We run the laboratories of a public water authority and fit about 100 of our own water analysers a year. Each needs a two-probe fluid handling module, which we will buy by open tender.

1. Take 48 samples in 4 rows of 12 wells, at the 9 mm microplate pitch, at least 0.2 ml each. An operator may step in once per load, but a mistake must be detected.
2. Draw two samples at once and deliver them to either of two pairs of drained vessels, at least 1.2 ml each. Overfilling, up to 30 ml/min in all, must run to waste.
3. From waiting above the farthest wells to having the drawn samples' tips in the vessels: 3 s, pumping and washing aside.
4. Wash the probes' outsides between samples without dripping on the wells. The analyser supplies wash liquid and suction.
5. A probe that strikes something must survive. Probes must not sink when power fails.
6. Switch two independent groups of six lines, each line joining one neighbour or the other, without dead legs. Divert six further lines, two of them near the probes. Detect air at two points on each of two lines.
7. Lines bear 2 bar. Liquids: water, saline, alkaline detergent; dilute hypochlorite for washing probes and vessels.
8. Rigid parts within 340 mm wide, 280 deep, 360 high; 5 kg at most.
9. The analyser offers four M4 points on a rectangle 13 wide by 54 high. Two more lie 120 mm right of its lower left point, 50 below and 30 above it, on a face 82 mm further forward.
10. 24 V DC, 70 W at most, RS-485, stop loop and earth come through one 8-pin GX16 plug. The stop loop must cut motion and valves through two channels while reporting stays live.
11. A middle-priced product, repaired with ordinary hex keys and spanners. Wearing parts must have several sources, or drawings that we can tender.

**Design reasoning**

**Two probes, four rows**

The wells fix the geometry. Four rows at 9 mm pitch and two probes leave two rows unserved unless something moves front to back. A third axis would reach all 48 wells in one run, but it adds a motor, a guide and another moving cable for a few millimetres of stroke. The brief allows the operator one touch, so I use that. The probes stand 18 mm apart over every other row, and turning the rack end for end brings the other two rows under them. Two magnets in the rack and two Hall switches on its tray tell the controller which way round it lies: the rear magnet meets the left switch, and after a turn the other magnet meets the right one, while the wrong pairs stay at least 36 mm apart. With one magnet and one switch a missing rack would read like a turned one; here silence from both means no rack.

Probes 9 mm apart would also work with a turned rack, but the vessels below share their pitch. I want a separate 8.5 mm neck on each cup, and at 9 mm only 0.5 mm would remain between necks.

So the layout is a horizontal X axis carrying a vertical Z axis, with the rack on the left and four cups on the right, 18 mm apart both ways. X travels 174 mm: the first wells lie at -147 and the second pair of cups at +24.5, inside stops at -148 and +26.

**Speed**

The farthest transfer is 23 mm down, 23 up, 171.5 across and 60 down. At 200 mm/s across and 100 mm/s vertically that takes 1.9 s, and about 2.2 s with ramps of 2 m/s². A lead screw of 8 mm lead would have to turn at 1500 rpm, where a small stepper has lost much of its torque. A 20-tooth pulley with a 2 mm pitch belt moves 40 mm a turn, so 300 rpm is enough, and a full step is 0.2 mm.

Both axes take the same NEMA 17 stepper, 0.42 N m. On the 6.37 mm pitch radius that is 66 N at most. The carriage with its load is about 0.9 kg, so the ramp needs 1.8 N plus the drag of wipers and tubes, against 26 N of working pull.

X runs on two 9 mm profile rails, 40 mm apart, with one block each. A 10 N push at the front probe, 44 mm ahead of the rails, becomes about 11 N on each block, with 5 N upward and a 0.16 N m twist, as the probes stand 31 mm to one side. The lower rail lies against two pins. The upper one is tightened only after the carriage has been run from end to end, so the two don't fight.

**Keeping a stalled motor from bending a needle**

A probe is a 316 tube, 1.6 x 0.8 mm and 141 long. If it hangs free from the slider, 104 mm stick out, and Euler's load with a free tip is π² × 193,000 × 0.30 / 208² = 13 N. The Z motor could push 66 N.

I do three things. A spring lets each probe yield 3 mm at 1.3 to 2.7 N. Sense resistors hold the Z driver to 0.25 A of the motor's 1.7 A, or 66 × 0.25 / 1.7 = 10 N. And the probe washer travels on the carriage and guides the tube close to its work: at the bottom of the stroke 83 mm stick out below the guide, which gives 21 N if the guide clamps it, and less if it gives. With the 0.47 A of the valves' gearmotors the Z motor would push 18 N, which leaves little or no margin. With the 1.5 N of slider, tubes and liquid on top, the 10 N stays below even the unguided tube's 13 N, but that sum takes the slider for a rigid clamp, and the tube has 0.2 mm of play in it. The buckling load with that play has to be worked out before release; whether the slider still runs freely and a stall is still reported at so low a current has to be tested. In the wells only about 40 mm stick out.

A fixed wash station would spare the carriage some mass and four tubes, but it would cost a trip per wash and give no guide. In the travelling washer each probe has its own chamber, with an inlet above and a drain below. Its mouth is open, so the analyser must suck before it feeds; air then streams up and nothing drips.

The slider runs on a 5 mm hardened rod with two ball bushes 30 mm apart. The belt lies 39.4 mm from the front probe in plan, so a stall puts 10 × 39.4 / 30 = 13 N on each bush, against 167 N rated. A bronze peg in a milled slot stops it turning. Its 0.04 mm of play, 10 mm from the rod, becomes 0.11 mm at the front probe.

**Twelve lines through two discs**

Each line of a group must join one neighbour or the other. Three solenoid valves and three tees per group would do it, but every tee keeps a dead leg. A rotary valve with six ports and three grooves does it in one 60 degree step, in 0.5 s. The rotor is PTFE, 11 mm across, on a ground 316 head. Six disc springs press it with about 57 N, or 0.6 MPa, while 2 bar over the whole face would lift with only 19 N. Turning it should take about 0.04 N m, and the 15 mm gearmotor gives 0.1. Elbows that seal at the bottom of their ports leave no pocket.

The two valves sit on opposite faces of the cup block, in one narrow bay. Each cup is 6.5 mm wide and holds 1.4 ml to its weir. Above that it spills into a gutter round the necks, which drains through a 2 mm elbow. With 25 mm of head that passes roughly 70 ml/min.

The six diverters are bought 3/2 solenoid valves with PEEK and FFKM inside: two ride on the carriage and four hang behind the lower panel. Two of that bank's tubes drop straight down, each through two optical liquid sensors.

**Sheet, bar and no moulds**

At 100 a year no mould or press tool pays back. The chassis is one folded sheet of 2 mm 304: back plate, step, lower panel, side plate and rear flange. Carriage plate, bay, valve bracket and rack tray are laser cut and bent from the same sheet, with M2 threads tapped in the sheet and clinched nuts and studs for larger ones. Small flags and belt keepers are 1 mm. Slider, rod holder and valve housings are milled aluminium. Washer and cup block are milled from rigid PVC, which bears saline, alkali and hypochlorite. The rack is milled acetal. Posts, collars and valve shafts are turned.

**Leads and hoses**

One board behind the back plate drives everything. The stop loop opens a relay and, as a second channel, a MOSFET behind its contact, while the logic stays on. The carriage's leads run in one sleeved loop behind the plate, with its fixed end near the middle of the travel. Clear tubes are polyurethane pushed on barbs.

**Building it**

Nuts, studs and pins go into the chassis first. Then come the X motor, the belt with its clamp closed in the open, and the rails. The bay is built on the bench and hung on the panel. The carriage follows with washer and Z motor, then the slider, with the rod pushed down through it. Valve bank, tray, board, leads and tubes come next, and the probes last, from above.

**Against the list**

1. Samples: met with one turn of the rack; 24 wells a run, 0.24 ml each. Mistakes: met, since one switch answers to a rack as first laid, the other to a turned one, and neither to a missing one.
2. Cups: met at 1.4 ml. Overflow calculated at about 70 ml/min, to be tested.
3. Transfer: 2.2 s calculated, to be tested.
4. Washing: to be tested, and it depends on suction coming first.
5. Striking from above: to be tested, 13 N for the unguided tube, if rigidly held, against 10 N from the motor and 1.5 N of weight. Sideways: missed, since X can pull 66 N and bend a lowered probe, so the controller must move X only with the probes up. No switch watches the yield; the controller relies on the driver's stall report. Power failure: the motor's detent should hold about 3 N against 1.5 N of slider, tubes and liquid; to be tested.
6. Switching, diverting and air detection: met, with two six-port rotary valves, six 3/2 valves and two sensors on each of two tubes.
7. Pressure: the rotary faces hold by calculation, 57 N against 19 N; the solenoid valves' pressure rating is to be confirmed, and every module is to be leak tested at 2 bar. Hypochlorite on the stainless probes and fittings, and both it and detergent in the tubes and PVDF fittings, are to be tested, with a rinse after each. The acetal rack must be kept out of it.
8. Size: met, 303 wide, 253 deep with the connector, 321 high with the probes at their top. Mass: estimated at 4.2 kg, to be weighed.
9. Mounting points: met, with four holes at 13 x 54 mm and two more 120 mm right of the lower left one, 50 below and 30 above it, 82 further forward.
10. Power: 2.2 A switched is 53 W, and with the logic about 59 W; to be measured. Two-channel stop: provided, to be tested. Connector: met, one 8-pin GX16 with seven leads to the board and one to earth.
11. Tools: met, with hex keys of 0.9 to 3 mm and spanners up to 18 mm; the bushes are bonded, so they are changed with their slider. Spares: met for standard motors, rails and belts and for drawn pieces; second sources for the solenoid valves and small gearmotors are to be confirmed. Price: not costed.

Three weak spots remain. The full Z stroke is free only over the cups, so the controller must stop it short elsewhere. The carriage's hoses hang free, and the washer's drains leave only 9 mm above the rack, so the analyser has to carry them; the buyer must be asked for that carrier, and until then this stays open. The carriage's screws grip only 2 mm of thread, because the rail blocks are tapped 3 mm deep, so their tightening torque must be worked out for that length.

design.py (build123d, millimetres) builds the pieces and their assembly, and ends with product, the parts list, where each made piece names the folder of its shop programs. Its other words: bodies: what moves as one, the first standing still; joins: how the copies of a body hold; joints: a tree, each at 0 in the pose drawn; after: joints that move first; stops: copies that meet at the end of a range; couples: gears, screws, belts and cables; springs: their two ends; cables: drawn only; order: each copy with the way it comes from, and how far; show: about six seconds of the product at work; stands: false if it is held, hung or bolted down; mounted: what a wall, door or bench holds; part_of: the larger machine; yearly: how many are made in a year; spec: the ratings, loads, sizes and flows of such a product; drives: what moves each axis; tools: tool points with their payload; unit: two parts of one bought reducer or screw. Part 1 of 4:

FILE: design.py
"""Two-probe fluid handling module: an X-Z probe carriage over a well rack, a cup block between two rotary valves
and six solenoid valves on an open stainless chassis that bolts into an analyser.

x runs from the chassis's left edge, y from the back plate's front face, z from the ends of the waste hoses.
"""
import math

from build123d import *


# Stock and threads
PLATE, STRIP = 2, 1  # the two thicknesses of stainless sheet; each bends to an inside radius of one thickness
PITCH = {1.6: 0.35, 2: 0.4, 2.5: 0.45, 3: 0.5, 4: 0.7, 5: 0.8, 6: 1}
CLEAR = {1.6: 1.8, 2: 2.4, 2.5: 2.9, 3: 3.4, 4: 4.5}
CLINCH_HOLE = {3: 4.2, 4: 5.4}
LEAD_IN = 0.3
BAY_GROMMET, SWITCH_GROMMET = (16, 12, 21), (12, 8, 16)  # hole, bore, flange: a lead goes through with its JST XH plug on
PLUG_WAY = (10, 6, 1)  # an opening under a sensor, and its corners' radius: the sensor's 3-pin JST XH plug goes through
DOWEL_D, DOWEL_L, DOWEL_SLIP, DOWEL_DEEP = 2, 6, 0.03, 4.6  # each is pressed into a reamed hole in the sheet
M2_TAP, SHORT_TAP = 5, (4.7, 5.4)  # depths of thread; where the wall is thin, of thread and of tap drill

# Chassis
BACK_W, BACK_TOP, CORNER_R = 289, 331, 2
STEP_X, STEP_Z = 125, 222
PANEL_Y, PANEL_BOTTOM = 40, 97
PANEL_WINDOW = (157, 226, 197, 213)
SIDE_DEPTH, SIDE_KNEE, SIDE_KNEE_R = 124, 78, 10
HOST_FLANGE_W, HOST_FLANGE_Z = 32, (150, 260)
HOST_HOLES = [(x, z) for x in (13, 26) for z in (158, 212)]  # M4 into the analyser
PANEL_HOST_HOLES = [(133, z) for z in (108, 188)]  # two more M4 into the analyser, so that the side plate isn't twisted
HOST_SOCKET_AT, HOST_SOCKET_HOLE = (19, 244), 16.2  # GX16 panel hole
LIP_W, LIP_Z, LIP_Y = 12, 141, (38, 116)
FOOT_Z, FOOT_Y, FOOT_OUT, FOOT_IN = 132, (3, 26), (10, 10), (11, 8)  # the two tabs: reach, height
STRIP_W = 11
ARM_X, ARM_Z, HANGER_X, HANGER_Z = 35, (167, 188), 100, 181  # an arm and a hanger carry the rack, one at each end
HOME_TAB_X, HOME_TAB_Y, HOME_TAB_H = 274, -20, 11
X_HOME_AT = (274.5, 277.5)
X_HOME_GROMMET = (251, 264)
CLIP_TAB_X, CLIP_TAB_Y, FIXED_CLIP_AT = (73, 95), 64, (80, 56)  # a tab holds the fixed end of the cable loop, near the middle of its travel
EARTH_AT = (96, 230)  # on the side plate
SERVICE_HOLE = 5.5  # the rear valve's head screws come out through the panel

# Belt drives, 2 mm pitch
BELT_Z, X_MOTOR_X, X_SPAN, Z_SPAN = 302, 265, 257, 124
BELT_PITCH, BELT_W, BELT_BACK, BELT_LAND, BELT_OFF = 2, 6, 0.38, 0.25, 5.5  # BELT_OFF: from its plate to the belt's middle
BELT_TOOTH = [(0.68, 0), (0.48, 0.47), (0.22, 0.7)]  # half a tooth: along the belt, below the land
TEETH, TIP_D, GROOVE_W, GROOVE_DEEP = 20, 12.22, 1.3, 0.75
PITCH_R = TEETH * BELT_PITCH / (2 * math.pi)
DEGREES_PER_MM = 360 / (TEETH * BELT_PITCH)
PULLEY_L, PULLEY_GAP, PULLEY_FLANGE, PULLEY_FACE, PULLEY_HUB, PULLEY_SCREW_Z = 16, 1, 16, 7, 14, 12.5
IDLER_L, IDLER_FLANGE, IDLER_HUB, IDLER_PIN, IDLER_HOLE = 16, 15, 13, 4, 3.1
IDLER_BEARING_D, IDLER_BEARING_W, IDLER_ROWS = 9, 4, (3, 13)  # two 684 bearings
TENSION = 1.5  # each motor slides so far either way in its slots
COMB_L, COMB_W, COMB_H, COMB_GROOVE, COMB_SCREWS, COMB_SCREW_H = 18, 6.5, 8, 1.5, 12, 4.4
COMB_GROOVES = COMB_L // BELT_PITCH + 2  # one for each tooth of the belt that lies on the comb: half a groove at each end
COMB_CHAMFER = 0.5  # clears the inside of the keeper's bend
COMB_FACE = PITCH_R - BELT_LAND  # from the belt's middle line to the comb's teeth
COMB_SCREW_OFF = round(COMB_FACE - COMB_SCREW_H, 1)
KEEPER_GAP, KEEPER_PLAY = 0.55, 0.4  # the keeper squeezes the belt's back; its slots let it be pushed home
KEEPER_HEAD_HOLE = 4.2  # the head of the screw that closes the clamp pilots it in what it drives

# Axis motors, NEMA 17
MOTOR_S, MOTOR_L, MOTOR_SCREWS, MOTOR_PILOT, MOTOR_SHAFT, MOTOR_SHAFT_L, MOTOR_FLAT = 42.3, 40, 31, 22, 5, 20, 2
MOTOR_CAPS, CAP_CHAMFER, STATOR_CHAMFER, MOTOR_TAP, CORNER_RECESS = (8, 9), 4, 6.3, 4.5, 3.2
ROTOR_D, ROTOR_TEETH, POLES, POLE_W, SLOT_R, COIL_END = 22, 50, 8, 4, (12.5, 18), 3
MOTOR_BEARING_D, MOTOR_BEARING_W, MOTOR_LEAD_Z = 16, 5, -35  # two 625 bearings

# Profile rails, size 9
RAIL_X, RAIL_L, RAIL_GAUGE, RAIL_PITCH, RAIL_HOLES = 128, 228, 40, 20, 11
RAIL_SECTION = [(0, 0), (4.5, 0), (4.5, 2.9), (3.7, 3.8), (3.7, 4.4), (4.5, 5.2), (4.5, 6.2), (4.2, 6.5), (0, 6.5)]
RAIL_W, RAIL_H, RAIL_SEAT = 9, 6.5, 3
RAIL_PIN_PITCH, RAIL_PIN_L, RAIL_PIN_OUT = 180, 4, 1.5  # the lower rail lies on two pins, under its block's skirt
BLOCK_L, BLOCK_STEEL, BLOCK_W, BLOCK_H, BLOCK_GAP, BLOCK_SCREWS = 28.9, 18.9, 20, 10, 2, (10, 15)
BLOCK_THREAD = 3  # depth of the M3 holes in a standard size 9 miniature block
X_RANGE, Z_RANGE = (-148, 26), (-66, 5)
STOP_D, STOP_BORE, STOP_H, STOP_Z = 6, 3.5, 6, 273.5  # a rubber sleeve on a flush stud at each end of X

# Carriage, from the probes' plane, its plate's front face and the X belt
PROBE_X = 168
CARRIAGE_X, CARRIAGE_Z, CARRIAGE_R, CARRIAGE_TAIL = (-3, 54), (-96, 74), 4, 40
BLOCK_X, Z_MOTOR_AT = 31, (30, 53)
FLANGE_Z, FLANGE_FRONT_TOP, FLANGE_WINDOW = (-64, 36), 17, (-31, -9, -32, 8)
VALVE_PLATE_Y, VALVE_PLATE_X, VALVE_PLATE_Z, ACCESS_D = -39, 14, (-48, 9), 6.5
Z_HOME_Y, Z_HOME_AT, Z_HOME_TAB, KEY_HOLE = -24, (40, 32), (37, 19, 45), 4
CABLE_TAB_Y, CABLE_TAB_Z, MOVING_CLIP_Y = 76, (32, 45), 68
FLANGE_TIES, MOTOR_TIE, ARM_TIE_Y = [(-23, 12.5), (-11, 30)], (31.5, 47), 50  # (y, z) of the ties that hold the carriage's leads
HOSE_TIE_Y = 24  # the probes' tubes are tied here when they are led on to the analyser, so that X doesn't tug at the probes
TIE_W, TIE_T, TIE_HEAD, TIE_SLOT, TIE_WEB, LEAD_D = 2.5, 1, (3.6, 5, 4.7), (2, 3.5), 4.4, 2.2  # a tie goes through two slots, round the web between them
PEG_X, PEG_Z, PEG_D, PEG_L, PEG_IN, PEG_SLOT = 15, 6, 3, 10, 6, 3.07  # the slot is milled to size
X_FLAG_AT, X_FLAG_FOOT, X_FLAG_BLADE, X_FLAG_SCREWS = (-5.5, -11.5), 13, (30, 7), 7

# Slider and probes, from the slider's underside
SLIDER_Z, SLIDER_H, SLIDER_W, SLIDER_Y = 17, 18, 9, (-42, -2.2)
BOSS_X, BELT_ARM_X, BELT_ARM_T, MILL_R = 18.5, 32, 4, 2.6
ROD_AT, ROD_D, ROD_Z, ROD_HOLE = (2, -9), 5, (-92, 60), 5.6
BUSH_D, BUSH_SEAT, BUSH_L, BUSH_PITCH, SPACER_BORE = 10, 10.03, 15, 30, 5.3  # two LM5UU and a spacer in one bore, set in retaining compound
TAIL_D, TAIL_L = 12.8, 30  # the slider's tail holds the lower bush
BUFFER_BORE, BUFFER_D = 4.8, 7.9  # rubber sleeves that grip the rod
PROBE_Y, PROBE_D, PROBE_BORE, PROBE_L, PROBE_TIP_Z, PROBE_HOLE = (-37, -19), 1.6, 0.8, 141, -87, 1.8  # it floats in the slider, and butts on its union
PROBE_POINT, PROBE_YIELD = (1.2, 5), 3  # the tip's diameter and the taper's length
WINDOW_W, WINDOW_H, WINDOW_R = 7, 13, 1.6
COLLAR_D, COLLAR_NOSE, COLLAR_BODY, COLLAR_NECK, COLLAR_BORE = 6, (3.6, 1.5), 3.5, 2.6, 1.65
SPRING_D, SPRING_WIRE, SPRING_COILS, SPRING_FREE = 3.6, 0.35, 8, 10.7
SPRING_L = WINDOW_H - COLLAR_NOSE[1] - COLLAR_BODY
Z_FLAG_Y, Z_FLAG_SCREWS, Z_FLAG_FOOT, Z_FLAG_BLADE = -25.5, (8, 14.5), (4, 24.5), (31, 8.5)
HOLDER_X, HOLDER_Y, HOLDER_H, HOLDER_R, HOLDER_SCREWS = (-4.5, 12), -13, 13, 2, (4.5, (3.5, 9.5))
HOLDER_RAMP, RAMP_ANGLE = 0.8, 30  # the rear probe's union passes 2.5 off the holder; if it leans further, a ramp puts it aside
HOLDER_DOWELS = [(-0.5, 3), (9.5, 10)]
SLEEVE_Z, UNION_Z = 37, 60

# Probe washer
WASHER_Z, WASHER_W, WASHER_H, WASHER_Y, WASHER_R = -94, 14, 32, (-43, -14), 1.6
WASHER_FOOT_X, WASHER_FOOT_H, WASHER_SCREWS, WASHER_TAP = 21, 8, (9, 17), 7
WASHER_DOWELS = [(x, WASHER_FOOT_H / 2) for x in (-0.5, 13)]
TAIL_ROOM = 14  # the slider's tail comes down behind the tower
DRAIN_Z, INLET_Z, DISH_D, DISH_ANGLE = 5, 22, 5, 120
GUIDE_D, CHAMBER_D, CHAMBER_TOP = 1.7, 2.8, 23.5
PORT_THREAD, PORT_STUB, GASKET_T = 5, 4.2, 0.5  # M3 ports: their thread, and a fitting's thread and gasket

# Well rack, 9 mm microplate pitch
RACK_AT, RACK_SIZE, RACK_RIM, RACK_H, RACK_R = (70.5, -44.5, 198), (114, 39), 4, 15, 2
WELLS, WELL_PITCH, WELL_D, WELL_DEEP, WELL_BOSS = (12, 4), 9, 5, 12, 6.9  # the probes serve every other row; turned end for end, the rack offers the rest
BOSS_END, BOSS_CONE = 3.9, 60  # the wells' ends lead the rack into its tray
TRAY_HOLE = 7.4  # one for each well, with play enough for the rack to be lifted by one edge; the webs between them carry the deck
RACK_CORNER = 4  # the corner at the first well is cut off, as on a microplate
MAGNET_AT, MAGNET_D, MAGNET_H, MAGNET_HOLE = (-18, 16.5), 3, 3, 2.9  # the rear one: a switch on the tray finds it only while the cut corner is at the rear left
RACK_SWITCH, RACK_SWITCH_Z, RACK_SWITCH_SCREWS = (23, 13, 3), -11, 17
POSTS, POST_D, POST_L, POST_THREAD = [(25, 178), (111, 187)], 10, 19, 7.5
TRAY_FLANGE_END, TRAY_DROP = 47.5, (27, 17)  # the tray's flange tapers from one post to the other

# Bay and cup block, from the middle of the rotary valves' axis
BAY_AT, BAY_W, BAY_Y, BAY_Z = (183.5, -40, 150), 47, -79, (-53, 44)
BAY_FLANGE_X, BAY_SCREW_X, BAY_SCREW_Z = -40.5, -32.5, (-40, -4.5, 31)
CUP_PITCH, CUP_D, CUP_FLOOR, CUP_DRAIN_Z, ROOF_HOLE = 18, 6.5, -2, -3.5, 10
BULKHEAD_HOLE, END_ROW, FLOOR_ROWS = 6.5, 62, (33, 47)
CUP_BLOCK_W, CUP_BLOCK_D, CUP_BLOCK_BOTTOM, CUP_BLOCK_TOP = 35, 40, -17, 39.5
NECK_D, WEIR_W, WEIR_Z = 8.5, 4, 40  # each cup has a neck through the roof, and spills over a weir of its own
GUTTER_RIM, GUTTER_Z, GUTTER_R = 1.5, 37, 2  # a gutter round the necks takes spills and drips
OVERFLOW_D, OVERFLOW_Z, OVERFLOW_THREAD, OVERFLOW_HOLE = 5, 12, 6, 10  # its drain leaves by an M5 port in the pad, through the bay's wall
PAD_W, PAD_Z, PAD_SCREWS, PAD_TAP, BLOCK_TAP = 20, (-14, 38), (-7, 28), 9.5, 7
BAY_GROMMET_Y = 26

# Rotary valve, along its axis from the cup block's face
HOUSING_S, HOUSING_L, HOUSING_R, HOUSING_SCREW, HOUSING_CBORE, HOUSING_TAP = 34, 23, 2, 13.2, (5.8, 4), 6
CAN_D, CAN_L, GEARBOX, GEARBOX_PLATE, GEAR_RATIO = 15, 10.5, (12, 10, 9), (19, 10, 2), 100  # a 15 mm stepper behind a micro spur gearbox
GEARMOTOR_FACE, GEARMOTOR_ROOM, GEARMOTOR_POCKET, GEARMOTOR_PILOT, GEARMOTOR_SCREW_R, LEAD_NOTCH = 15.5, 20.4, (16, 6.2), (8, 1), 7.5, 5
TANG, TANG_PLAY = (3, 2, 3), (0.1, 0.3)  # diameter, thickness, height; play at the flanks and at the tip
WEB_Z, SPRING_WELL, DISC_Z, THRUST_H, THRUST_D = 22, 20, 19, 4, 10
DISCS, DISC_T, DISC_STACK = 6, 0.25, 2  # in series, 3.3 high when free: 57 N, or 0.6 MPa on the rotor, and still 50 N when that has worn by 0.4
STEM_D, STEM_Z, INDEX_D, INDEX_T, INDEX_NOTCH, HUB_D, HUB_TOP = 4.98, 17, 17.6, 0.8, 2.1, 13, 27.5
INDEX_Z = DISC_Z + DISC_STACK + THRUST_H
SEAL_D, PORT_R, PORT_D, SEAL_GROOVE = 11, 3.5, 1, 0.5
TONGUE, TONGUE_R, TONGUE_H, TONGUE_PLAY = (8.5, 7.5), 1.6, 1.3, (0.05, 0.2)  # in a pocket of the shaft, it centres and drives the rotor; play round and under it
TONGUE_KEY = 3  # one corner of tongue and pocket is cut off, so that the rotor goes in one way only
HEAD_D, RING_BORE, RING_TOP, SPIGOT_D, SPIGOT_H, SEAT_PLAY = 30, 18.6, 33, 20, 1, 0.06
SEAL_Z, SEAL_T = HUB_TOP - TONGUE_H, RING_TOP - SPIGOT_H - HUB_TOP + TONGUE_H
HEAD_H, HEAD_FLATS, HEAD_SCREW_R, HEAD_SCREW_ANGLES, HEAD_THREAD, HEAD_SEAT = 9, 28, 12.5, (60, 180, 300), 4.5, 6.1
GLAND_BORE, GLAND_Z, O_RING_CORD, O_RING_GROOVE = 11.2, (28, 31.2), 1.5, (13.6, 2)  # the groove's diameter and width, for an O-ring 11 x 1.5
WEEP_D, WEEP_ANGLES = 1, (90, 270)  # what seeps from the face runs out ahead of the O-ring, whichever way up the valve is
RING_SCREW_ANGLES, RING_CBORE, RING_TAP = (30, 210), (3.3, 3), 5  # two M1.6 keep the ring down when the head is off: it stops the shaft's hub after 0.5
INDEX_ANGLE, INDEX_SCREW_R, RING_NOTCH = 135, 18.4, (4.2, GLAND_Z[0] - WEB_Z)
INDEX_SLOT = (-0.4, 1.6)  # the switch's slot, from the disc's underside: the disc has 0.8 to rise in it
ELBOW_D, ELBOW_H, ELBOW_BARB_Z = 7, 8.5, 5

# Solenoid valves: width, thickness, base, coil, pitch of the two screws, their height on the base
BIG_VALVE, SMALL_VALVE, VALVE_PORTS = (20, 23, 16, 30, 13, 7), (16, 12, 14, 42, 10, 9), 5
COVER_R, VALVE_LUG = 1, (4, 7, 6)  # the coil covers' edges; the lug under a large valve's base: height, thickness, length
FRONT_VALVE_X, FRONT_VALVE_Z = 12, (-1, -32)
BANK_AT, BANK_COLUMNS, BAR_W, BAR_X, BAR_Z = (260, 80.5, 203), (12, -21), 17, (-29, 19), (1, 12)
BAR_SCREW_Z, BAR_SLOT, BAR_SLOT_TOP, BAR_CBORE, BAR_TAP = 5, 2.1, 9.5, (6, 3), 5
BRACKET_Y, BRACKET_Z, BRACKET_FLANGE_X, BRACKET_STUDS = 25.5, (-82, -3), -17, (-9, (-68, -13))
BRACKET_WINDOWS = [(-1.5, 18.5, -38, -28), (-22, 18.5, -79, -73), (-3.5, 4.5, -13.5, -6.5)]
BRACKET_HOLE, LIQUID_Z, LIQUID_SCREWS = (8.5, -43, 4), (-20, -58), 15
NOSE_D, NOSE_L = 4.2, 4  # where a lead leaves the back of a sensor

# Optical slot switch
SWITCH_W, SWITCH_H, SWITCH_Y, SWITCH_SLOT, SWITCH_EAR = 7, 13.4, (-8, 17), (5, 9), 3
X_SWITCH, Z_SWITCH, EAR_END = (6.5, 11.5), (-9.5, 9.5), 2.5  # places of the M2 screws: one has one ear, the other two

# Controller board, from its middle
BOARD_AT, BOARD_SIZE, BOARD_T, BOARD_R, BOARD_SCREWS, BOARD_HOLE = (140, 10, 276), (170, 80), 1.6, 3, (80, 70), 3.2
SOCKET_PITCH, PIN_D, PIN_HOLE, SOCKET_H, PLUG_TOP = 2.5, 0.64, 0.95, 7, 9.8  # JST XH
SOCKETS = {  # kind: pins, and where each one stands
    "Host": (7, [(64, -33)]),
    "Motor": (4, [(-67, 33), (66, 33), (46, -33), (25, -33)]),  # X, Z, R1, R2
    "Sensor": (3, [(-53, 33), (51, 33), (11, -33), (-12, -33), (-25, -33), (-38, -33), (-51, -33), (-64, -33), (0, -24), (0, -15)]),  # homes, indexes, liquid, rack
    "Valve": (2, [(39, 33), (28, 33), (-11, 33), (-21, 33), (-31, 33), (-41, 33)]),  # carriage, bank
}
CLIP_D, CLIP_W, CLIP_T, CLIP_REACH = 6, 10, 1.2, 11

# Tubes (outside, bore) and the barbs that they are pushed on (root, ridge, bore, length)
WASH_TUBE, FEED_TUBE, WASTE_HOSE, DRAIN_LINE, SLEEVE_TUBE, OVERFLOW_TUBE = (3.2, 1.6), (4, 1.6), (4.8, 1.6), (1.6, 0.8), (3, 1.3), (4.8, 3.2)
BARB, SLEEVE_BARB, MICRO_BARB, OVERFLOW_BARB = (1.9, 2.3, 0.9, 6), (1.6, 1.9, 0.9, 6), (0.9, 1.1, 0.5, 3), (3.5, 3.9, 2, 8)
BULKHEAD_ROOTS, WASTE_ROOTS, CUP_ELBOW_ROOT, OVERFLOW_ROOT, UNION_ROOT = (4.5, -6), (8, -31), (2.4, 2.2), (4.5, 9), 4.5
DRAIN_FITTING, INLET_FITTING = (6, 2.5), (7, 8)  # across flats, and up to the barb's root
LINE_SLEEVE, INLET_SLEEVE = (3.8, 5.4, 8), (3, 4.4, 4)  # dark sleeves that mark a tube: bore, outside, length

FRONT, REAR, RIGHT, LEFT, DOWN = Rot(90, 0, 0), Rot(-90, 0, 0), Rot(0, 90, 0), Rot(0, -90, 0), Rot(180, 0, 0)  # turn +z that way
X, Y, Z = Vector(1, 0, 0), Vector(0, 1, 0), Vector(0, 0, 1)
UPRIGHT = (Align.CENTER, Align.CENTER, Align.MIN)


def front(y):
    """The sketch plane (x, z) at y, facing the front."""
    return Plane.XZ.offset(-y)


def side(x):
    """The sketch plane (y, z) at x, facing right."""
    return Plane.YZ.offset(x)


def level(z):
    return Plane.XY.offset(z)


def either(middle, pitch):
    return middle - pitch / 2, middle + pitch / 2


def polar(radius, angle):
    return radius * math.cos(math.radians(angle)), radius * math.sin(math.radians(angle))


class Span(BaseSketchObject):
    """A rectangle between two pairs of limits."""

    def __init__(self, u0, u1, v0, v1, radius=0, mode=Mode.ADD):
        (u0, u1), (v0, v1) = sorted((u0, u1)), sorted((v0, v1))
        face = Face(Wire.make_polygon([(u0, v0), (u1, v0), (u1, v1), (u0, v1)]))
        super().__init__(face.fillet_2d(radius, face.vertices()) if radius else face, mode=mode)


class Outline(BaseSketchObject):
    """A polygon that stays where its corners say, whichever way they run."""

    def __init__(self, *corners, mode=Mode.ADD):
        face = Face(Wire.make_polygon(corners))
        super().__init__(face if face.normal_at().Z > 0 else Face(Wire.make_polygon(corners[::-1])), mode=mode)


class Fold(BasePartObject):
    """A square bend about a line from start; a and b point from that line to the two flats that it joins."""

    def __init__(self, start, along, a, b, t):
        start = Vector(start)
        strip = Face(Wire.make_polygon([start + a * t, start + a * 2 * t, start + a * 2 * t + along, start + a * t + along]))
        super().__init__(Solid.revolve(strip, 90, Axis(start, a.cross(b))))


class Turned(BasePartObject):
    """A profile of (diameter, z) corners, turned about z."""

    def __init__(self, *corners, mode=Mode.ADD):
        super().__init__(Solid.revolve(Face(Wire.make_polygon([(d / 2, 0, z) for d, z in corners])), 360, Axis.Z), mode=mode)


class Tapped(Turned):
    """A tapped hole down -z, and the tap drill's hole beyond it."""

    def __init__(self, size, depth, drilled=None):
        core, drilled = size - PITCH[size], drilled or depth + 2 * PITCH[size]
        super().__init__((0, 0), (size, 0), (size, -depth), (core, -depth), (core, -drilled), (0, -drilled), mode=Mode.SUBTRACT)


class Drilled(Turned):
    """A blind hole down -z that ends in the drill's point."""

    def __init__(self, d, depth):
        super().__init__((0, 0), (d, 0), (d, -depth), (0, -depth - 0.3 * d), mode=Mode.SUBTRACT)


class Barb(Turned):
    """A hose barb up +z."""

    def __init__(self, size=BARB):
        root, ridge, bore, length = size
        super().__init__((bore, 0), (root, 0), (root, length / 2), (ridge, length / 2), (0.8 * root, length), (bore, length))


# Places that several pieces share

CARRIAGE_AT = Vector(PROBE_X, -BLOCK_H - PLATE, BELT_Z)
RAIL_Z = either(BELT_Z, RAIL_GAUGE)
RAIL_SCREWS = [(RAIL_X + RAIL_PITCH * (k - (RAIL_HOLES - 1) / 2), z) for z in RAIL_Z for k in range(RAIL_HOLES)]
RAIL_PINS = [(x, RAIL_Z[0] - (RAIL_W + DOWEL_D) / 2) for x in either(RAIL_X, RAIL_PIN_PITCH)]
STOPS = [(PROBE_X + BLOCK_X + end + way * (BLOCK_L + STOP_D) / 2, STOP_Z) for end, way in zip(X_RANGE, (-1, 1))]
STANDOFFS = [(k * BOARD_SCREWS[0], y) for y in either(0, BOARD_SCREWS[1]) for k in (-1, 0, 1)]
BAY_NUTS = [(BAY_AT[0] + BAY_SCREW_X, BAY_AT[2] + z) for z in BAY_SCREW_Z]
BANK_STUDS = [(BANK_AT[0] + BRACKET_STUDS[0], BANK_AT[2] + z) for z in BRACKET_STUDS[1]]
X_HOME_SCREWS = [(X_HOME_AT[0] + x, X_HOME_AT[1]) for x in X_SWITCH]
Z_HOME_SCREWS = [(Z_HOME_AT[0], Z_HOME_AT[1] + z) for z in Z_SWITCH]
CARRIAGE_SCREWS = [(x, z) for rail in either(0, RAIL_GAUGE) for z in either(rail, BLOCK_SCREWS[1]) for x in either(BLOCK_X, BLOCK_SCREWS[0])]
X_COMB_SCREWS = [(x, COMB_SCREW_OFF) for x in either(BLOCK_X, COMB_SCREWS)]
Z_COMB_SCREWS = [(Z_MOTOR_AT[0] - COMB_SCREW_OFF, z) for z in either(SLIDER_H / 2, COMB_SCREWS)]
FRONT_VALVE_SCREWS = [(FRONT_VALVE_X + BIG_VALVE[5], z) for valve in FRONT_VALVE_Z for z in either(valve, BIG_VALVE[4])]
HOLDER_Z = ROD_Z[1] - HOLDER_H
RAMP_H = HOLDER_RAMP / math.tan(math.radians(RAMP_ANGLE))
ROD_DOWELS = [(x, base + z) for base, dowels in ((WASHER_Z, WASHER_DOWELS), (HOLDER_Z, HOLDER_DOWELS)) for x, z in dowels]  # two set and clock each of the rod's seats
Z_IDLER_AT, KEY_HOLE_AT = (Z_MOTOR_AT[0], Z_MOTOR_AT[1] - Z_SPAN), (Z_MOTOR_AT[0] + MOTOR_SCREWS / 2, Z_MOTOR_AT[1] - MOTOR_SCREWS / 2)
ARM_FACE, ARM_MIDDLE = CARRIAGE_X[0] - 2 * PLATE, sum(CABLE_TAB_Z) / 2
PEG_SLOT_AT, PEG_SLOT_L = (PEG_X, SLIDER_Z + PEG_Z + sum(Z_RANGE) / 2), Z_RANGE[1] - Z_RANGE[0] + PLATE
BELT_ARM_Y = -BELT_OFF - BELT_W / 2 - STRIP - 0.5  # the face that carries a keeper and its comb
X_BLADE_Y, Z_BLADE_Y = HOME_TAB_Y - SWITCH_H / 2 - CARRIAGE_AT.Y, Z_HOME_Y - SWITCH_H / 2
CUPS = [(x, y) for y in either(0, CUP_PITCH) for x in either(0, CUP_PITCH)]
END_HOLES = [(x, y) for y in (-END_ROW, END_ROW) for x in either(0, CUP_PITCH)]
FLOOR_HOLES = [(x, way * y) for way in (-1, 1) for y in FLOOR_ROWS for x in either(0, CUP_PITCH)]
BAY_GROMMETS = [(-BAY_GROMMET_Y, 0), (BAY_GROMMET_Y, 0)]
WELL_FIELD = [WELL_PITCH * (count - 1) + WELL_BOSS for count in WELLS]
TRAY_BACK = -POST_L - RACK_AT[1]
MAGNETS = [(MAGNET_AT[0], way * MAGNET_AT[1]) for way in (1, -1)]
RACK_SWITCH_X = (MAGNET_AT[0], -MAGNET_AT[0])  # the second switch finds the front magnet when the rack is turned; if both are silent, there is no rack
RACK_SWITCH_HOLES = [(x, RACK_SWITCH_Z) for middle in RACK_SWITCH_X for x in either(middle, RACK_SWITCH_SCREWS)]
BOSS_CONE_H = (WELL_BOSS - BOSS_END) / 2 / math.tan(math.radians(BOSS_CONE / 2))
HOUSING_SCREWS = [(HOUSING_SCREW, HOUSING_SCREW), (-HOUSING_SCREW, -HOUSING_SCREW)]
HEAD_SCREWS = [polar(HEAD_SCREW_R, angle) for angle in HEAD_SCREW_ANGLES]
RING_SCREWS = [polar(HEAD_SCREW_R, angle) for angle in RING_SCREW_ANGLES]
PORT_ANGLES = range(30, 360, 60)
WEEP_Z = GLAND_Z[1] + 0.6 * WEEP_D
BANK_ROWS = either(0, BAR_W + SMALL_VALVE[1])
BAR_HOLES = [(x, SMALL_VALVE[5]) for column in BANK_COLUMNS for x in either(column, SMALL_VALVE[4])]
LIQUID_SENSORS = [(y, z) for z in LIQUID_Z for y in BANK_ROWS]


# Sheet metal

def make_chassis():
    t, b = PLATE, 2 * PLATE  # b: from an outside face to the end of its bend
    rear, lip_top, (flange_low, flange_top) = SIDE_DEPTH - b, LIP_Z + b, HOST_FLANGE_Z
    foot_front, foot_rear = FOOT_Y[0] + b, FOOT_Y[1] - b
    out_top, in_top, relief = FOOT_Z + FOOT_OUT[1], FOOT_Z + FOOT_IN[1], t / 2
    tab_low, tab_top = either(X_HOME_AT[1], HOME_TAB_H)
    with BuildPart() as chassis:
        with BuildSketch(front(0)) as back:  # back plate, with the arm and the hanger that carry the rack
            Outline((b, BACK_TOP), (b, ARM_Z[0]), (ARM_X, ARM_Z[0]), (ARM_X, ARM_Z[1]), (STRIP_W, ARM_Z[1]), (STRIP_W, STEP_Z), (HANGER_X, STEP_Z),
                    (HANGER_X, HANGER_Z), (STEP_X - t, HANGER_Z), (STEP_X - t, STEP_Z + b), (BACK_W, STEP_Z + b), (BACK_W, BACK_TOP))
            fillet(back.vertices().filter_by(lambda v: v.X in (ARM_X, STRIP_W, HANGER_X) or v.Y == HANGER_Z or (v.X, v.Y) == (BACK_W, BACK_TOP)), CORNER_R)
            Span(*CLIP_TAB_X, STEP_Z, STEP_Z + b, mode=Mode.SUBTRACT)
            with Locations(*[(x, STEP_Z) for x in (CLIP_TAB_X[0] - t / 2, CLIP_TAB_X[1] + t / 2, STEP_X - t / 2)]):  # bend reliefs
                SlotCenterToCenter(2 * (b + relief), t, rotation=90, mode=Mode.SUBTRACT)
            with Locations(*RAIL_SCREWS, *[(BOARD_AT[0] + x, BOARD_AT[2] + z) for x, z in STANDOFFS]):
                Circle(CLINCH_HOLE[3] / 2, mode=Mode.SUBTRACT)
            with Locations((X_MOTOR_X, BELT_Z)):  # NEMA 17 face
                SlotCenterToCenter(2 * TENSION, MOTOR_PILOT + 0.3, mode=Mode.SUBTRACT)
                with GridLocations(MOTOR_SCREWS, MOTOR_SCREWS, 2, 2):
                    SlotCenterToCenter(2 * TENSION, CLEAR[3], mode=Mode.SUBTRACT)
            with Locations((X_MOTOR_X - X_SPAN, BELT_Z)):
                Circle(IDLER_HOLE / 2, mode=Mode.SUBTRACT)
            with Locations(*STOPS):
                Circle(4 / 2, mode=Mode.SUBTRACT)
            with Locations(*RAIL_PINS):
                Circle(DOWEL_D / 2, mode=Mode.SUBTRACT)
            with Locations(X_HOME_GROMMET):
                Circle(SWITCH_GROMMET[0] / 2, mode=Mode.SUBTRACT)
            with Locations(*POSTS):
                Circle(CLEAR[4] / 2, mode=Mode.SUBTRACT)
        extrude(amount=-t)

        Fold((CLIP_TAB_X[0], b, STEP_Z + b), X * (CLIP_TAB_X[1] - CLIP_TAB_X[0]), -Y, -Z, t)
        with BuildSketch(level(STEP_Z)) as tab:  # tab for the cable clip
            Span(*CLIP_TAB_X, b, CLIP_TAB_Y)
            fillet(tab.vertices().group_by(Axis.Y)[-1], CORNER_R)
            with Locations(FIXED_CLIP_AT):
                Circle(3 / 2, mode=Mode.SUBTRACT)
        extrude(amount=t)

        Fold((STEP_X, b, STEP_Z + b), X * (BACK_W - STEP_X), -Y, -Z, t)
        with BuildSketch(level(STEP_Z)):  # step
            Span(STEP_X, BACK_W, b, PANEL_Y - t)
        extrude(amount=t)
        Fold((STEP_X, PANEL_Y - t, STEP_Z - t), X * (BACK_W - STEP_X), Z, Y, t)
        with BuildSketch(front(PANEL_Y)) as panel:  # lower panel
            Span(STEP_X, BACK_W, PANEL_BOTTOM, STEP_Z - t)
            fillet(panel.vertices().group_by(Axis.Y)[0], CORNER_R)
            Span(*PANEL_WINDOW, radius=CORNER_R, mode=Mode.SUBTRACT)
            with Locations(*BAY_NUTS):
                Circle(CLINCH_HOLE[4] / 2, mode=Mode.SUBTRACT)
            with Locations(*BANK_STUDS):
                Circle(4 / 2, mode=Mode.SUBTRACT)
            with Locations(*PANEL_HOST_HOLES):
                Circle(CLEAR[4] / 2, mode=Mode.SUBTRACT)
            with Locations(*[(BAY_AT[0] + x, BAY_AT[2] - z) for x, z in HEAD_SCREWS]):
                Circle(SERVICE_HOLE / 2, mode=Mode.SUBTRACT)
        extrude(amount=-t)

        Fold((b, b, ARM_Z[0]), Z * (BACK_TOP - ARM_Z[0]), -Y, -X, t)
        with BuildSketch(side(0)) as wall:  # side plate
            Outline((b, BACK_TOP), (b, ARM_Z[0]), (foot_front + relief, ARM_Z[0]), (foot_front + relief, out_top), (foot_front, out_top),
                    (foot_front, FOOT_Z), (foot_rear, FOOT_Z), (foot_rear, in_top), (foot_rear - relief, in_top),
                    (foot_rear - relief, lip_top + relief), (LIP_Y[0], lip_top + relief), (LIP_Y[0], lip_top), (LIP_Y[1], lip_top),
                    (LIP_Y[1], flange_low), (rear, flange_low), (rear, flange_top), (SIDE_KNEE, BACK_TOP))
            fillet(wall.vertices().filter_by(lambda v: v.X == SIDE_KNEE), SIDE_KNEE_R)
            with Locations(EARTH_AT):
                Circle(3 / 2, mode=Mode.SUBTRACT)
        extrude(amount=t)
        Fold((b, rear, flange_low), Z * (flange_top - flange_low), -X, Y, t)
        with BuildSketch(front(SIDE_DEPTH)) as flange:  # flange for the analyser
            Span(b, HOST_FLANGE_W, flange_low, flange_top)
            fillet(flange.vertices().group_by(Axis.X)[-1], CORNER_R)
            with Locations(*HOST_HOLES):
                Circle(CLEAR[4] / 2, mode=Mode.SUBTRACT)
            with Locations(HOST_SOCKET_AT):
                Circle(HOST_SOCKET_HOLE / 2, mode=Mode.SUBTRACT)
        extrude(amount=t)
        Fold((b, LIP_Y[0], lip_top), Y * (LIP_Y[1] - LIP_Y[0]), -X, -Z, t)
        with BuildSketch(level(LIP_Z)):  # stiffening lip
            Span(b, LIP_W, *LIP_Y)
        extrude(amount=t)
        Fold((-t, foot_front, FOOT_Z), Z * FOOT_OUT[1], X, -Y, t)
        with BuildSketch(front(FOOT_Y[0])):  # locating tabs at the foot
            Span(-FOOT_OUT[0], -t, FOOT_Z, out_top)
        extrude(amount=-t)
        Fold((b, foot_rear, FOOT_Z), Z * FOOT_IN[1], -X, Y, t)
        with BuildSketch(front(FOOT_Y[1])):
            Span(b, FOOT_IN[0], FOOT_Z, in_top)
        extrude(amount=t)

        Fold((BACK_W, -t, tab_low), Z * HOME_TAB_H, Y, X, t)
        with BuildSketch(side(BACK_W + t)):  # hook for the X home switch
            Span(HOME_TAB_Y + b, -t, tab_low, tab_top)
        extrude(amount=t)
        Fold((BACK_W, HOME_TAB_Y + b, tab_low), Z * HOME_TAB_H, X, -Y, t)
        with BuildSketch(front(HOME_TAB_Y)):
            Span(HOME_TAB_X, BACK_W, tab_low, tab_top)
            with Locations(*X_HOME_SCREWS):
                Circle(2 / 2, mode=Mode.SUBTRACT)
        extrude(amount=-t)
    return chassis.part


def tie_slots(*places):
    """The two slots of each cable tie."""
    with BuildSketch() as slots:
        with Locations(*places):
            with GridLocations(TIE_WEB + TIE_SLOT[0], 0, 2, 1):
                RectangleRounded(*TIE_SLOT, TIE_T / 2)
    return slots.sketch


def make_carriage_plate():
    t, b, relief = PLATE, 2 * PLATE, PLATE / 2
    (left, right), (bottom, top), (flange_low, flange_top) = CARRIAGE_X, CARRIAGE_Z, FLANGE_Z
    root, nose, ear = right - b, VALVE_PLATE_Y + b, Z_HOME_Y + b
    shelf_low, shelf_top = VALVE_PLATE_Z
    with BuildPart() as carriage:
        with BuildSketch(front(0)) as plate:
            Outline((left, bottom), (CARRIAGE_TAIL, bottom), (CARRIAGE_TAIL, flange_low), (root, flange_low), (root, flange_top),
                    (root - relief, flange_top), (root - relief, flange_top + t), (right, flange_top + t), (right, top), (left, top))
            fillet(plate.vertices().filter_by(lambda v: v.Y in CARRIAGE_Z), CARRIAGE_R)
            with Locations(Z_MOTOR_AT):  # NEMA 17 face
                SlotCenterToCenter(2 * TENSION, MOTOR_PILOT + 0.3, rotation=90, mode=Mode.SUBTRACT)
                with GridLocations(MOTOR_SCREWS, MOTOR_SCREWS, 2, 2):
                    SlotCenterToCenter(2 * TENSION, CLEAR[3], rotation=90, mode=Mode.SUBTRACT)
            with Locations(Z_IDLER_AT):
                Circle(CLINCH_HOLE[3] / 2, mode=Mode.SUBTRACT)
            with Locations(*CARRIAGE_SCREWS, *X_COMB_SCREWS, *[(x, WASHER_Z + WASHER_FOOT_H / 2) for x in WASHER_SCREWS]):
                Circle(CLEAR[3] / 2, mode=Mode.SUBTRACT)
            with Locations(*[(HOLDER_SCREWS[0], HOLDER_Z + z) for z in HOLDER_SCREWS[1]]):
                Circle(CLEAR[2.5] / 2, mode=Mode.SUBTRACT)
            with Locations((BLOCK_X, COMB_SCREW_OFF)):
                Circle(KEEPER_HEAD_HOLE / 2, mode=Mode.SUBTRACT)
            with Locations(*ROD_DOWELS):
                Circle(DOWEL_D / 2, mode=Mode.SUBTRACT)
            with Locations(PEG_SLOT_AT):  # keeps the slider from turning, and stops it 1 mm into each buffer
                SlotCenterToCenter(PEG_SLOT_L, PEG_SLOT, rotation=90, mode=Mode.SUBTRACT)
        extrude(amount=-t)

        Fold((root, -t, flange_low), Z * (flange_top - flange_low), Y, X, t)
        with BuildSketch(side(right - t)):  # side flange
            Outline((-t, flange_low), (nose + relief, flange_low), (nose + relief, shelf_low), (nose, shelf_low), (nose, shelf_top),
                    (nose + relief, shelf_top), (nose + relief, FLANGE_FRONT_TOP), (ear + relief, FLANGE_FRONT_TOP),
                    (ear + relief, Z_HOME_TAB[1]), (ear, Z_HOME_TAB[1]), (ear, flange_top), (-t, flange_top))
            Span(*FLANGE_WINDOW, radius=relief, mode=Mode.SUBTRACT)
            add(tie_slots(*FLANGE_TIES), mode=Mode.SUBTRACT)
            with Locations(*[(X_FLAG_AT[0], z) for z in either(X_FLAG_AT[1], X_FLAG_SCREWS)]):
                Circle(2 / 2, mode=Mode.SUBTRACT)
        extrude(amount=t)
        Fold((root, nose, shelf_low), Z * (shelf_top - shelf_low), X, -Y, t)
        with BuildSketch(front(VALVE_PLATE_Y)) as shelf:  # carries the two valves; a key reaches the screws behind it through its holes
            Span(VALVE_PLATE_X, root, shelf_low, shelf_top)
            fillet(shelf.vertices().group_by(Axis.X)[0], CORNER_R)
            with Locations(*FRONT_VALVE_SCREWS):
                Circle(2 / 2, mode=Mode.SUBTRACT)
            with Locations(*[(x, z) for x, z in CARRIAGE_SCREWS + X_COMB_SCREWS if z < shelf_top]):
                Circle(ACCESS_D / 2, mode=Mode.SUBTRACT)
        extrude(amount=-t)
        Fold((root, ear, Z_HOME_TAB[1]), Z * (flange_top - Z_HOME_TAB[1]), X, -Y, t)
        with BuildSketch(front(Z_HOME_Y)):  # tab for the Z home switch
            Outline((root, Z_HOME_TAB[1]), (root, flange_top), (root - relief, flange_top), (root - relief, Z_HOME_TAB[2]),
                    (Z_HOME_TAB[0], Z_HOME_TAB[2]), (Z_HOME_TAB[0], Z_HOME_TAB[1]))
            with Locations(*Z_HOME_SCREWS):
                Circle(2 / 2, mode=Mode.SUBTRACT)
            with Locations(KEY_HOLE_AT):  # a key reaches the motor's screw past the switch
                Circle(KEY_HOLE / 2, mode=Mode.SUBTRACT)
            with Locations(max(CARRIAGE_SCREWS)):  # and this one of the carriage's
                Circle(ACCESS_D / 2, mode=Mode.SUBTRACT)
        extrude(amount=-t)

        Fold((left, b, CABLE_TAB_Z[0]), Z * (CABLE_TAB_Z[1] - CABLE_TAB_Z[0]), -Y, -X, t)
        with BuildSketch(side(ARM_FACE)) as arm:  # holds the moving end of the cable loop
            Span(b, CABLE_TAB_Y, *CABLE_TAB_Z)
            fillet(arm.vertices().group_by(Axis.X)[-1], CORNER_R)
            with Locations((MOVING_CLIP_Y, ARM_MIDDLE)):
                Circle(3 / 2, mode=Mode.SUBTRACT)
            add(tie_slots((ARM_TIE_Y, ARM_MIDDLE), (HOSE_TIE_Y, ARM_MIDDLE)), mode=Mode.SUBTRACT)
        extrude(amount=t)
    return carriage.part


def make_bay():
    t, b = PLATE, 2 * PLATE
    (left, right), (floor, roof), panel = either(0, BAY_W), BAY_Z, PANEL_Y - BAY_AT[1]
    rear, flange_z = panel - b, (floor + b + t, roof - b - t)
    with BuildPart() as bay:
        with BuildSketch(side(left)):  # closed wall
            Span(BAY_Y, rear - t, floor + b, roof - b)
            Span(rear - t, rear, *flange_z)
            with Locations(*[(0, z) for z in PAD_SCREWS]):
                Circle(CLEAR[4] / 2, mode=Mode.SUBTRACT)
            with Locations(*BAY_GROMMETS):
                Circle(BAY_GROMMET[0] / 2, mode=Mode.SUBTRACT)
            with Locations((0, OVERFLOW_Z)):
                Circle(OVERFLOW_HOLE / 2, mode=Mode.SUBTRACT)
        extrude(amount=t)
        for z, way, holes in ((floor + b, -Z, END_HOLES + FLOOR_HOLES), (roof - b, Z, END_HOLES)):
            Fold((left + b, BAY_Y, z), Y * (rear - t - BAY_Y), -X, way, t)
            with BuildSketch(level(z + way.Z * t)) as deck:  # floor, then roof
                Span(left + b, right, BAY_Y, rear - t)
                fillet(deck.vertices().group_by(Axis.X)[-1], t)
                with Locations(*holes):
                    Circle(BULKHEAD_HOLE / 2, mode=Mode.SUBTRACT)
                if way == Z:
                    with Locations(*CUPS):
                        Circle(ROOF_HOLE / 2, mode=Mode.SUBTRACT)
            extrude(amount=t, dir=way)
        Fold((left - t, rear, flange_z[0]), Z * (flange_z[1] - flange_z[0]), X, Y, t)
        with BuildSketch(front(panel)) as flange:
            Span(BAY_FLANGE_X, left - t, *flange_z)
            fillet(flange.vertices().group_by(Axis.X)[0], CORNER_R)
            with Locations(*[(BAY_SCREW_X, z) for z in BAY_SCREW_Z]):
                Circle(CLEAR[4] / 2, mode=Mode.SUBTRACT)
        extrude(amount=t)
    return bay.part


def make_valve_bracket():
    t, b = PLATE, 2 * PLATE
    panel = PANEL_Y + PLATE - BANK_AT[1]
    with BuildPart() as bracket:
        with BuildSketch(side(0)) as web:
            Span(panel + b, BRACKET_Y, *BRACKET_Z)
            fillet(web.vertices().group_by(Axis.X)[-1], CORNER_R)
            Span(*either(0, BAR_W + 2 * SMALL_VALVE[1]), BRACKET_Z[1], BAR_SLOT_TOP)  # tongue for the valve bar, as wide as the bank
            with Locations((0, BAR_SCREW_Z)):
                Circle(CLEAR[3] / 2, mode=Mode.SUBTRACT)
            for window in BRACKET_WINDOWS:
                Span(*window, radius=t / 2, mode=Mode.SUBTRACT)
            with Locations(BRACKET_HOLE[:2]):
                Circle(BRACKET_HOLE[2] / 2, mode=Mode.SUBTRACT)
            with Locations(*LIQUID_SENSORS):
                RectangleRounded(*PLUG_WAY, rotation=90, mode=Mode.SUBTRACT)
                with GridLocations(LIQUID_SCREWS, 0, 2, 1):
                    Circle(2 / 2, mode=Mode.SUBTRACT)
        extrude(amount=t)
        Fold((-t, panel + b, BRACKET_Z[0]), Z * (BRACKET_Z[1] - BRACKET_Z[0]), X, -Y, t)
        with BuildSketch(front(panel)) as flange:
            Span(BRACKET_FLANGE_X, -t, *BRACKET_Z)
            fillet(flange.vertices().group_by(Axis.X)[0], CORNER_R)
            with Locations(*[(BRACKET_STUDS[0], z) for z in BRACKET_STUDS[1]]):
                Circle(CLEAR[4] / 2, mode=Mode.SUBTRACT)
        extrude(amount=-t)
    return bracket.part


def make_rack_tray():
    t, b = PLATE, 2 * PLATE
    (left, right), back = either(0, RACK_SIZE[0]), TRAY_BACK
    with BuildPart() as tray:
        with BuildSketch() as deck:
            Span(left, right, -RACK_SIZE[1] / 2, back - b)
            fillet(deck.vertices().group_by(Axis.Y)[0], RACK_R)
            with GridLocations(WELL_PITCH, WELL_PITCH, *WELLS):
                Circle(TRAY_HOLE / 2, mode=Mode.SUBTRACT)
        extrude(amount=-t)
        Fold((left, back - b, -b), X * (TRAY_FLANGE_END - left), Z, Y, t)
        with BuildSketch(front(back)) as flange:
            Outline((left, -b), (left, -TRAY_DROP[0]), (TRAY_FLANGE_END, -TRAY_DROP[1]), (TRAY_FLANGE_END, -b))
            fillet(flange.vertices().sort_by(Axis.Y)[:2], RACK_R)
            with Locations(*[(x - RACK_AT[0], z - RACK_AT[2]) for x, z in POSTS]):
                Circle(CLEAR[4] / 2, mode=Mode.SUBTRACT)
            with Locations(*[(x, RACK_SWITCH_Z) for x in RACK_SWITCH_X]):
                RectangleRounded(*PLUG_WAY, mode=Mode.SUBTRACT)
            with Locations(*RACK_SWITCH_HOLES):
                Circle(2 / 2, mode=Mode.SUBTRACT)
        extrude(amount=t)
    return tray.part


def flag(blade_y, foot_z, screws, blade):
    """A home flag: its foot lies on x = 0 with the screws at y = 0, and its blade (length, low, top) points along x."""
    t, bend_y = STRIP, blade_y + 1.5 * STRIP
    with BuildPart() as angle:
        with BuildSketch(side(0)):
            Span(bend_y, 3 * t, *foot_z)
            with Locations(*[(0, z) for z in screws]):
                Circle(CLEAR[2] / 2, mode=Mode.SUBTRACT)
        extrude(amount=t)
        Fold((2 * t, bend_y, foot_z[0]), Z * (foot_z[1] - foot_z[0]), -X, -Y, t)
        with BuildSketch(front(blade_y + t / 2)):
            Span(2 * t, 6 * t, *foot_z)
            Span(6 * t, *blade)
        extrude(amount=t)
    return angle.part


def make_x_flag():
    return flag(X_BLADE_Y - X_FLAG_AT[0], either(0, X_FLAG_FOOT), either(0, X_FLAG_SCREWS), (X_FLAG_BLADE[0], *either(0, X_FLAG_BLADE[1])))


def make_z_flag():
    return flag(Z_BLADE_Y - Z_FLAG_Y, Z_FLAG_FOOT, Z_FLAG_SCREWS, (Z_FLAG_BLADE[0] - SLIDER_W / 2, Z_FLAG_BLADE[1], Z_FLAG_FOOT[1]))


def make_belt_keeper():
    """Lies between the comb and what carries it, and hooks over the belt's back. The comb's teeth are at y = 0."""
    t, bend_y = STRIP, STRIP - KEEPER_GAP
    with BuildPart() as keeper:
        with BuildSketch():
            Span(*either(0, COMB_L), bend_y, COMB_H)
            with Locations(*[(x, COMB_SCREW_H + KEEPER_PLAY / 2) for x in either(0, COMB_SCREWS)]):
                SlotCenterToCenter(KEEPER_PLAY, CLEAR[3], rotation=90, mode=Mode.SUBTRACT)
            with Locations((0, COMB_SCREW_H + KEEPER_PLAY / 2)):
                SlotCenterToCenter(KEEPER_PLAY, CLEAR[2], rotation=90, mode=Mode.SUBTRACT)
        extrude(amount=t)
        Fold((-COMB_L / 2, bend_y, -t), X * COMB_L, Z, -Y, t)
        with BuildSketch(front(-KEEPER_GAP)):
            Span(*either(0, COMB_L), -COMB_W, -t)
        extrude(amount=t)
    return keeper.part


# Milled pieces

def make_belt_comb():
    with BuildPart() as comb:
        with BuildSketch():
            Span(*either(0, COMB_L + BELT_PITCH), 0, COMB_H)
            with Locations(*[(x, COMB_SCREW_H) for x in either(0, COMB_SCREWS)]):
                Circle(3 / 2, mode=Mode.SUBTRACT)
            with Locations((0, COMB_SCREW_H)):  # keeper screw
                Circle(2 / 2, mode=Mode.SUBTRACT)
        extrude(amount=-COMB_W)
        chamfer(comb.edges().filter_by(Axis.X).group_by(Axis.Z)[-1].sort_by(Axis.Y)[0], COMB_CHAMFER)
        with BuildSketch():
            with GridLocations(BELT_PITCH, 0, COMB_GROOVES, 1):  # 2 mm belt teeth
                Circle(COMB_GROOVE / 2)
        extrude(amount=-COMB_W, mode=Mode.SUBTRACT)
    return comb.part

def slider_outline():
    (left, right), (nose, back) = either(0, SLIDER_W), SLIDER_Y
    arm = BELT_ARM_Y - BELT_ARM_T
    with BuildSketch() as outline:
        Outline((left, back), (left, nose), (right, nose), (right, arm), (BELT_ARM_X, arm), (BELT_ARM_X, BELT_ARM_Y),
                (BOSS_X, BELT_ARM_Y), (BOSS_X, back))
        fillet(outline.vertices().filter_by(lambda v: (v.X, v.Y) in ((right, arm), (BOSS_X, BELT_ARM_Y))), MILL_R)
    return outline.sketch


def make_slider():
    with BuildPart() as slider:
        extrude(slider_outline(), amount=SLIDER_H)
        with BuildSketch():  # tail
            with Locations(ROD_AT):
                Circle(TAIL_D / 2)
        extrude(amount=-TAIL_L)
        with Locations((*ROD_AT, SLIDER_H)):  # seat of both LM5UU
            CounterBoreHole(ROD_HOLE / 2, BUSH_SEAT / 2, BUSH_PITCH + BUSH_L)
            CounterSinkHole(BUSH_SEAT / 2, BUSH_SEAT / 2 + LEAD_IN, BUSH_L, 90)
        with Locations(*[(0, y, SLIDER_H) for y in PROBE_Y]):
            Hole(PROBE_HOLE / 2)
        with BuildSketch(side(-SLIDER_W / 2)):  # each probe's collar and spring sit in a window
            with Locations(*[(y, SLIDER_H / 2) for y in PROBE_Y]):
                RectangleRounded(WINDOW_W, WINDOW_H, WINDOW_R)
        extrude(amount=SLIDER_W + WINDOW_R, mode=Mode.SUBTRACT)
        with Locations(*[Pos(SLIDER_W / 2, Z_FLAG_Y, z) * RIGHT for z in Z_FLAG_SCREWS]):
            Tapped(2, M2_TAP)
        with Locations(Pos(PEG_X, SLIDER_Y[1], PEG_Z) * REAR):
            Hole(PEG_D / 2, PEG_IN + 1)
        with BuildSketch(front(BELT_ARM_Y)):
            with Locations(*Z_COMB_SCREWS):
                Circle(CLEAR[3] / 2)
            with Locations((Z_COMB_SCREWS[0][0], SLIDER_H / 2)):
                Circle(KEEPER_HEAD_HOLE / 2)
        extrude(amount=BELT_ARM_T, mode=Mode.SUBTRACT)
    return slider.part


def make_rod_holder():
    with BuildPart() as holder:
        with BuildSketch() as outline:
            Span(*HOLDER_X, HOLDER_Y, 0)
            fillet(outline.vertices().group_by(Axis.Y)[0], HOLDER_R)
        extrude(amount=HOLDER_H)
        with BuildSketch(side(HOLDER_X[0])):  # ramps
            for z, way in ((0, 1), (HOLDER_H, -1)):
                Outline((HOLDER_Y, z), (HOLDER_Y + HOLDER_RAMP, z), (HOLDER_Y, z + way * RAMP_H))
        extrude(amount=HOLDER_X[1] - HOLDER_X[0], dir=X, mode=Mode.SUBTRACT)
        with Locations((*ROD_AT, HOLDER_H)):
            CounterSinkHole(ROD_D / 2 + 0.01, ROD_D / 2 + LEAD_IN, counter_sink_angle=90)
        with Locations(*[Pos(HOLDER_SCREWS[0], 0, z) * REAR for z in HOLDER_SCREWS[1]]):
            Tapped(2.5, *SHORT_TAP)
        with Locations(*[Pos(x, 0, z) * REAR for x, z in HOLDER_DOWELS]):
            Drilled(DOWEL_D + DOWEL_SLIP, DOWEL_DEEP)
        with Locations(Pos(HOLDER_X[0], ROD_AT[1], HOLDER_H / 2) * LEFT):  # set screw
            Hole(3 / 2, ROD_AT[0] - HOLDER_X[0])
    return holder.part


def make_probe_washer():
    """Each probe has a guide that it never leaves, and under it a chamber with an inlet and a drain of its own.

    The analyser sucks at the drain before it feeds wash liquid: the guide closes the top, so air streams up the open mouth and nothing drips."""
    (left, right), (nose, heel) = either(0, WASHER_W), WASHER_Y
    with BuildPart() as washer:
        with BuildSketch() as foot:
            Outline((left, 0), (left, nose), (right, nose), (right, heel), (WASHER_FOOT_X, heel), (WASHER_FOOT_X, 0))
            fillet(foot.vertices().group_by(Axis.Y)[0], WASHER_R)
            fillet(foot.vertices().filter_by(lambda v: (v.X, v.Y) == (right, heel)), WASHER_R)
        extrude(amount=WASHER_FOOT_H)
        with BuildSketch() as tower:
            Span(left, right, nose, heel)
            fillet(tower.vertices().group_by(Axis.Y)[0], WASHER_R)
            with Locations(ROD_AT):
                Circle(TAIL_ROOM / 2, mode=Mode.SUBTRACT)
        extrude(amount=WASHER_H)
        with Locations(*[(0, y, WASHER_H) for y in PROBE_Y]):
            CounterSinkHole(GUIDE_D / 2, DISH_D / 2, counter_sink_angle=DISH_ANGLE)
        with Locations(*[Pos(0, y, 0) * DOWN for y in PROBE_Y]):
            Drilled(CHAMBER_D, CHAMBER_TOP)
        with Locations(*[Pos(right, y, DRAIN_Z) * RIGHT for y in PROBE_Y], *[Pos(left, y, INLET_Z) * LEFT for y in PROBE_Y]):
            Tapped(3, PORT_THREAD, right)
        with Locations((*ROD_AT, WASHER_FOOT_H)):  # the rod's lower seat
            CounterSinkHole(ROD_D / 2 + 0.01, ROD_D / 2 + LEAD_IN, WASHER_Z + WASHER_FOOT_H - ROD_Z[0], 90)
        with Locations(*[Pos(x, 0, WASHER_FOOT_H / 2) * REAR for x in WASHER_SCREWS]):
            Tapped(3, WASHER_TAP)
        with Locations(*[Pos(x, 0, z) * REAR for x, z in WASHER_DOWELS]):
            Drilled(DOWEL_D + DOWEL_SLIP, DOWEL_DEEP)
    return washer.part


def make_well_rack():
    bottom = RACK_RIM - RACK_H
    with BuildPart() as rack:
        with BuildSketch() as rim:
            Rectangle(*RACK_SIZE)
            chamfer(rim.vertices().group_by(Axis.Y)[-1].sort_by(Axis.X)[0], RACK_CORNER)
            fillet(rim.vertices(), RACK_R)
        extrude(amount=RACK_RIM)
        with Locations(*[Pos(*place) * DOWN for place in MAGNETS]):  # the magnets are pressed in from below
            Hole(MAGNET_HOLE / 2, MAGNET_H)
        with GridLocations(WELL_PITCH, WELL_PITCH, *WELLS):
            Turned((0, bottom), (BOSS_END, bottom), (WELL_BOSS, bottom + BOSS_CONE_H), (WELL_BOSS, 0), (0, 0))
        with Locations((0, 0, RACK_RIM)):
            with GridLocations(WELL_PITCH, WELL_PITCH, *WELLS):
                Drilled(WELL_D, WELL_DEEP)
    return rack.part


def gutter_outline():
    with BuildSketch() as outline:
        RectangleRounded(CUP_BLOCK_W - 2 * GUTTER_RIM, CUP_BLOCK_D - 2 * GUTTER_RIM, GUTTER_R)
    return outline.sketch


def make_cup_block():
    (left, right), top, wall = either(0, CUP_BLOCK_W), BAY_Z[1], PLATE - BAY_W / 2
    with BuildPart() as block:
        with BuildSketch(level(CUP_BLOCK_BOTTOM)):
            Rectangle(CUP_BLOCK_W, CUP_BLOCK_D)
        extrude(amount=CUP_BLOCK_TOP - CUP_BLOCK_BOTTOM)
        with BuildSketch(level(GUTTER_Z)):
            add(gutter_outline())
        extrude(amount=CUP_BLOCK_TOP - GUTTER_Z, mode=Mode.SUBTRACT)
        with BuildSketch(level(GUTTER_Z)):  # necks, flush with the roof
            with Locations(*CUPS):
                Circle(NECK_D / 2)
        extrude(amount=top - GUTTER_Z)
        with BuildSketch(side(wall)):  # pad on the bay's wall
            Span(*either(0, PAD_W), *PAD_Z, radius=CORNER_R)
        extrude(amount=left - wall)
        with Locations(*[Pos(wall, 0, z) * LEFT for z in PAD_SCREWS]):
            Tapped(4, PAD_TAP)
        with Locations(*[(x, y, top) for x, y in CUPS]):
            Drilled(CUP_D, top - CUP_FLOOR)
        with BuildSketch(level(WEIR_Z)):  # each weir faces the gutter's drain
            for angle in (45, -45):
                Rectangle(math.hypot(CUP_PITCH, CUP_PITCH), WEIR_W, rotation=angle)
        extrude(amount=top - WEIR_Z, mode=Mode.SUBTRACT)
        with Locations((0, 0, GUTTER_Z)):
            Drilled(OVERFLOW_D, GUTTER_Z - OVERFLOW_Z + OVERFLOW_D / 2)
        with Locations(Pos(wall, 0, OVERFLOW_Z) * LEFT):
            Tapped(5, OVERFLOW_THREAD, -wall)
        with Locations(*[Pos(right, y, CUP_DRAIN_Z) * RIGHT for x, y in CUPS if x > 0]):
            Tapped(3, PORT_THREAD, right - CUP_PITCH / 2)
        with Locations(*[Pos(x, y, CUP_BLOCK_BOTTOM) * DOWN for x, y in CUPS if x < 0]):
            Tapped(3, PORT_THREAD, CUP_FLOOR - CUP_BLOCK_BOTTOM)
        with Locations(Pos(0, -CUP_BLOCK_D / 2, 0) * FRONT, Pos(0, CUP_BLOCK_D / 2, 0) * REAR):  # a rotary valve on each face
            Cylinder(GEARMOTOR_POCKET[0] / 2, 2 * GEARMOTOR_POCKET[1], mode=Mode.SUBTRACT)
            with Locations(*HOUSING_SCREWS):
                Tapped(3, BLOCK_TAP)
    return block.part
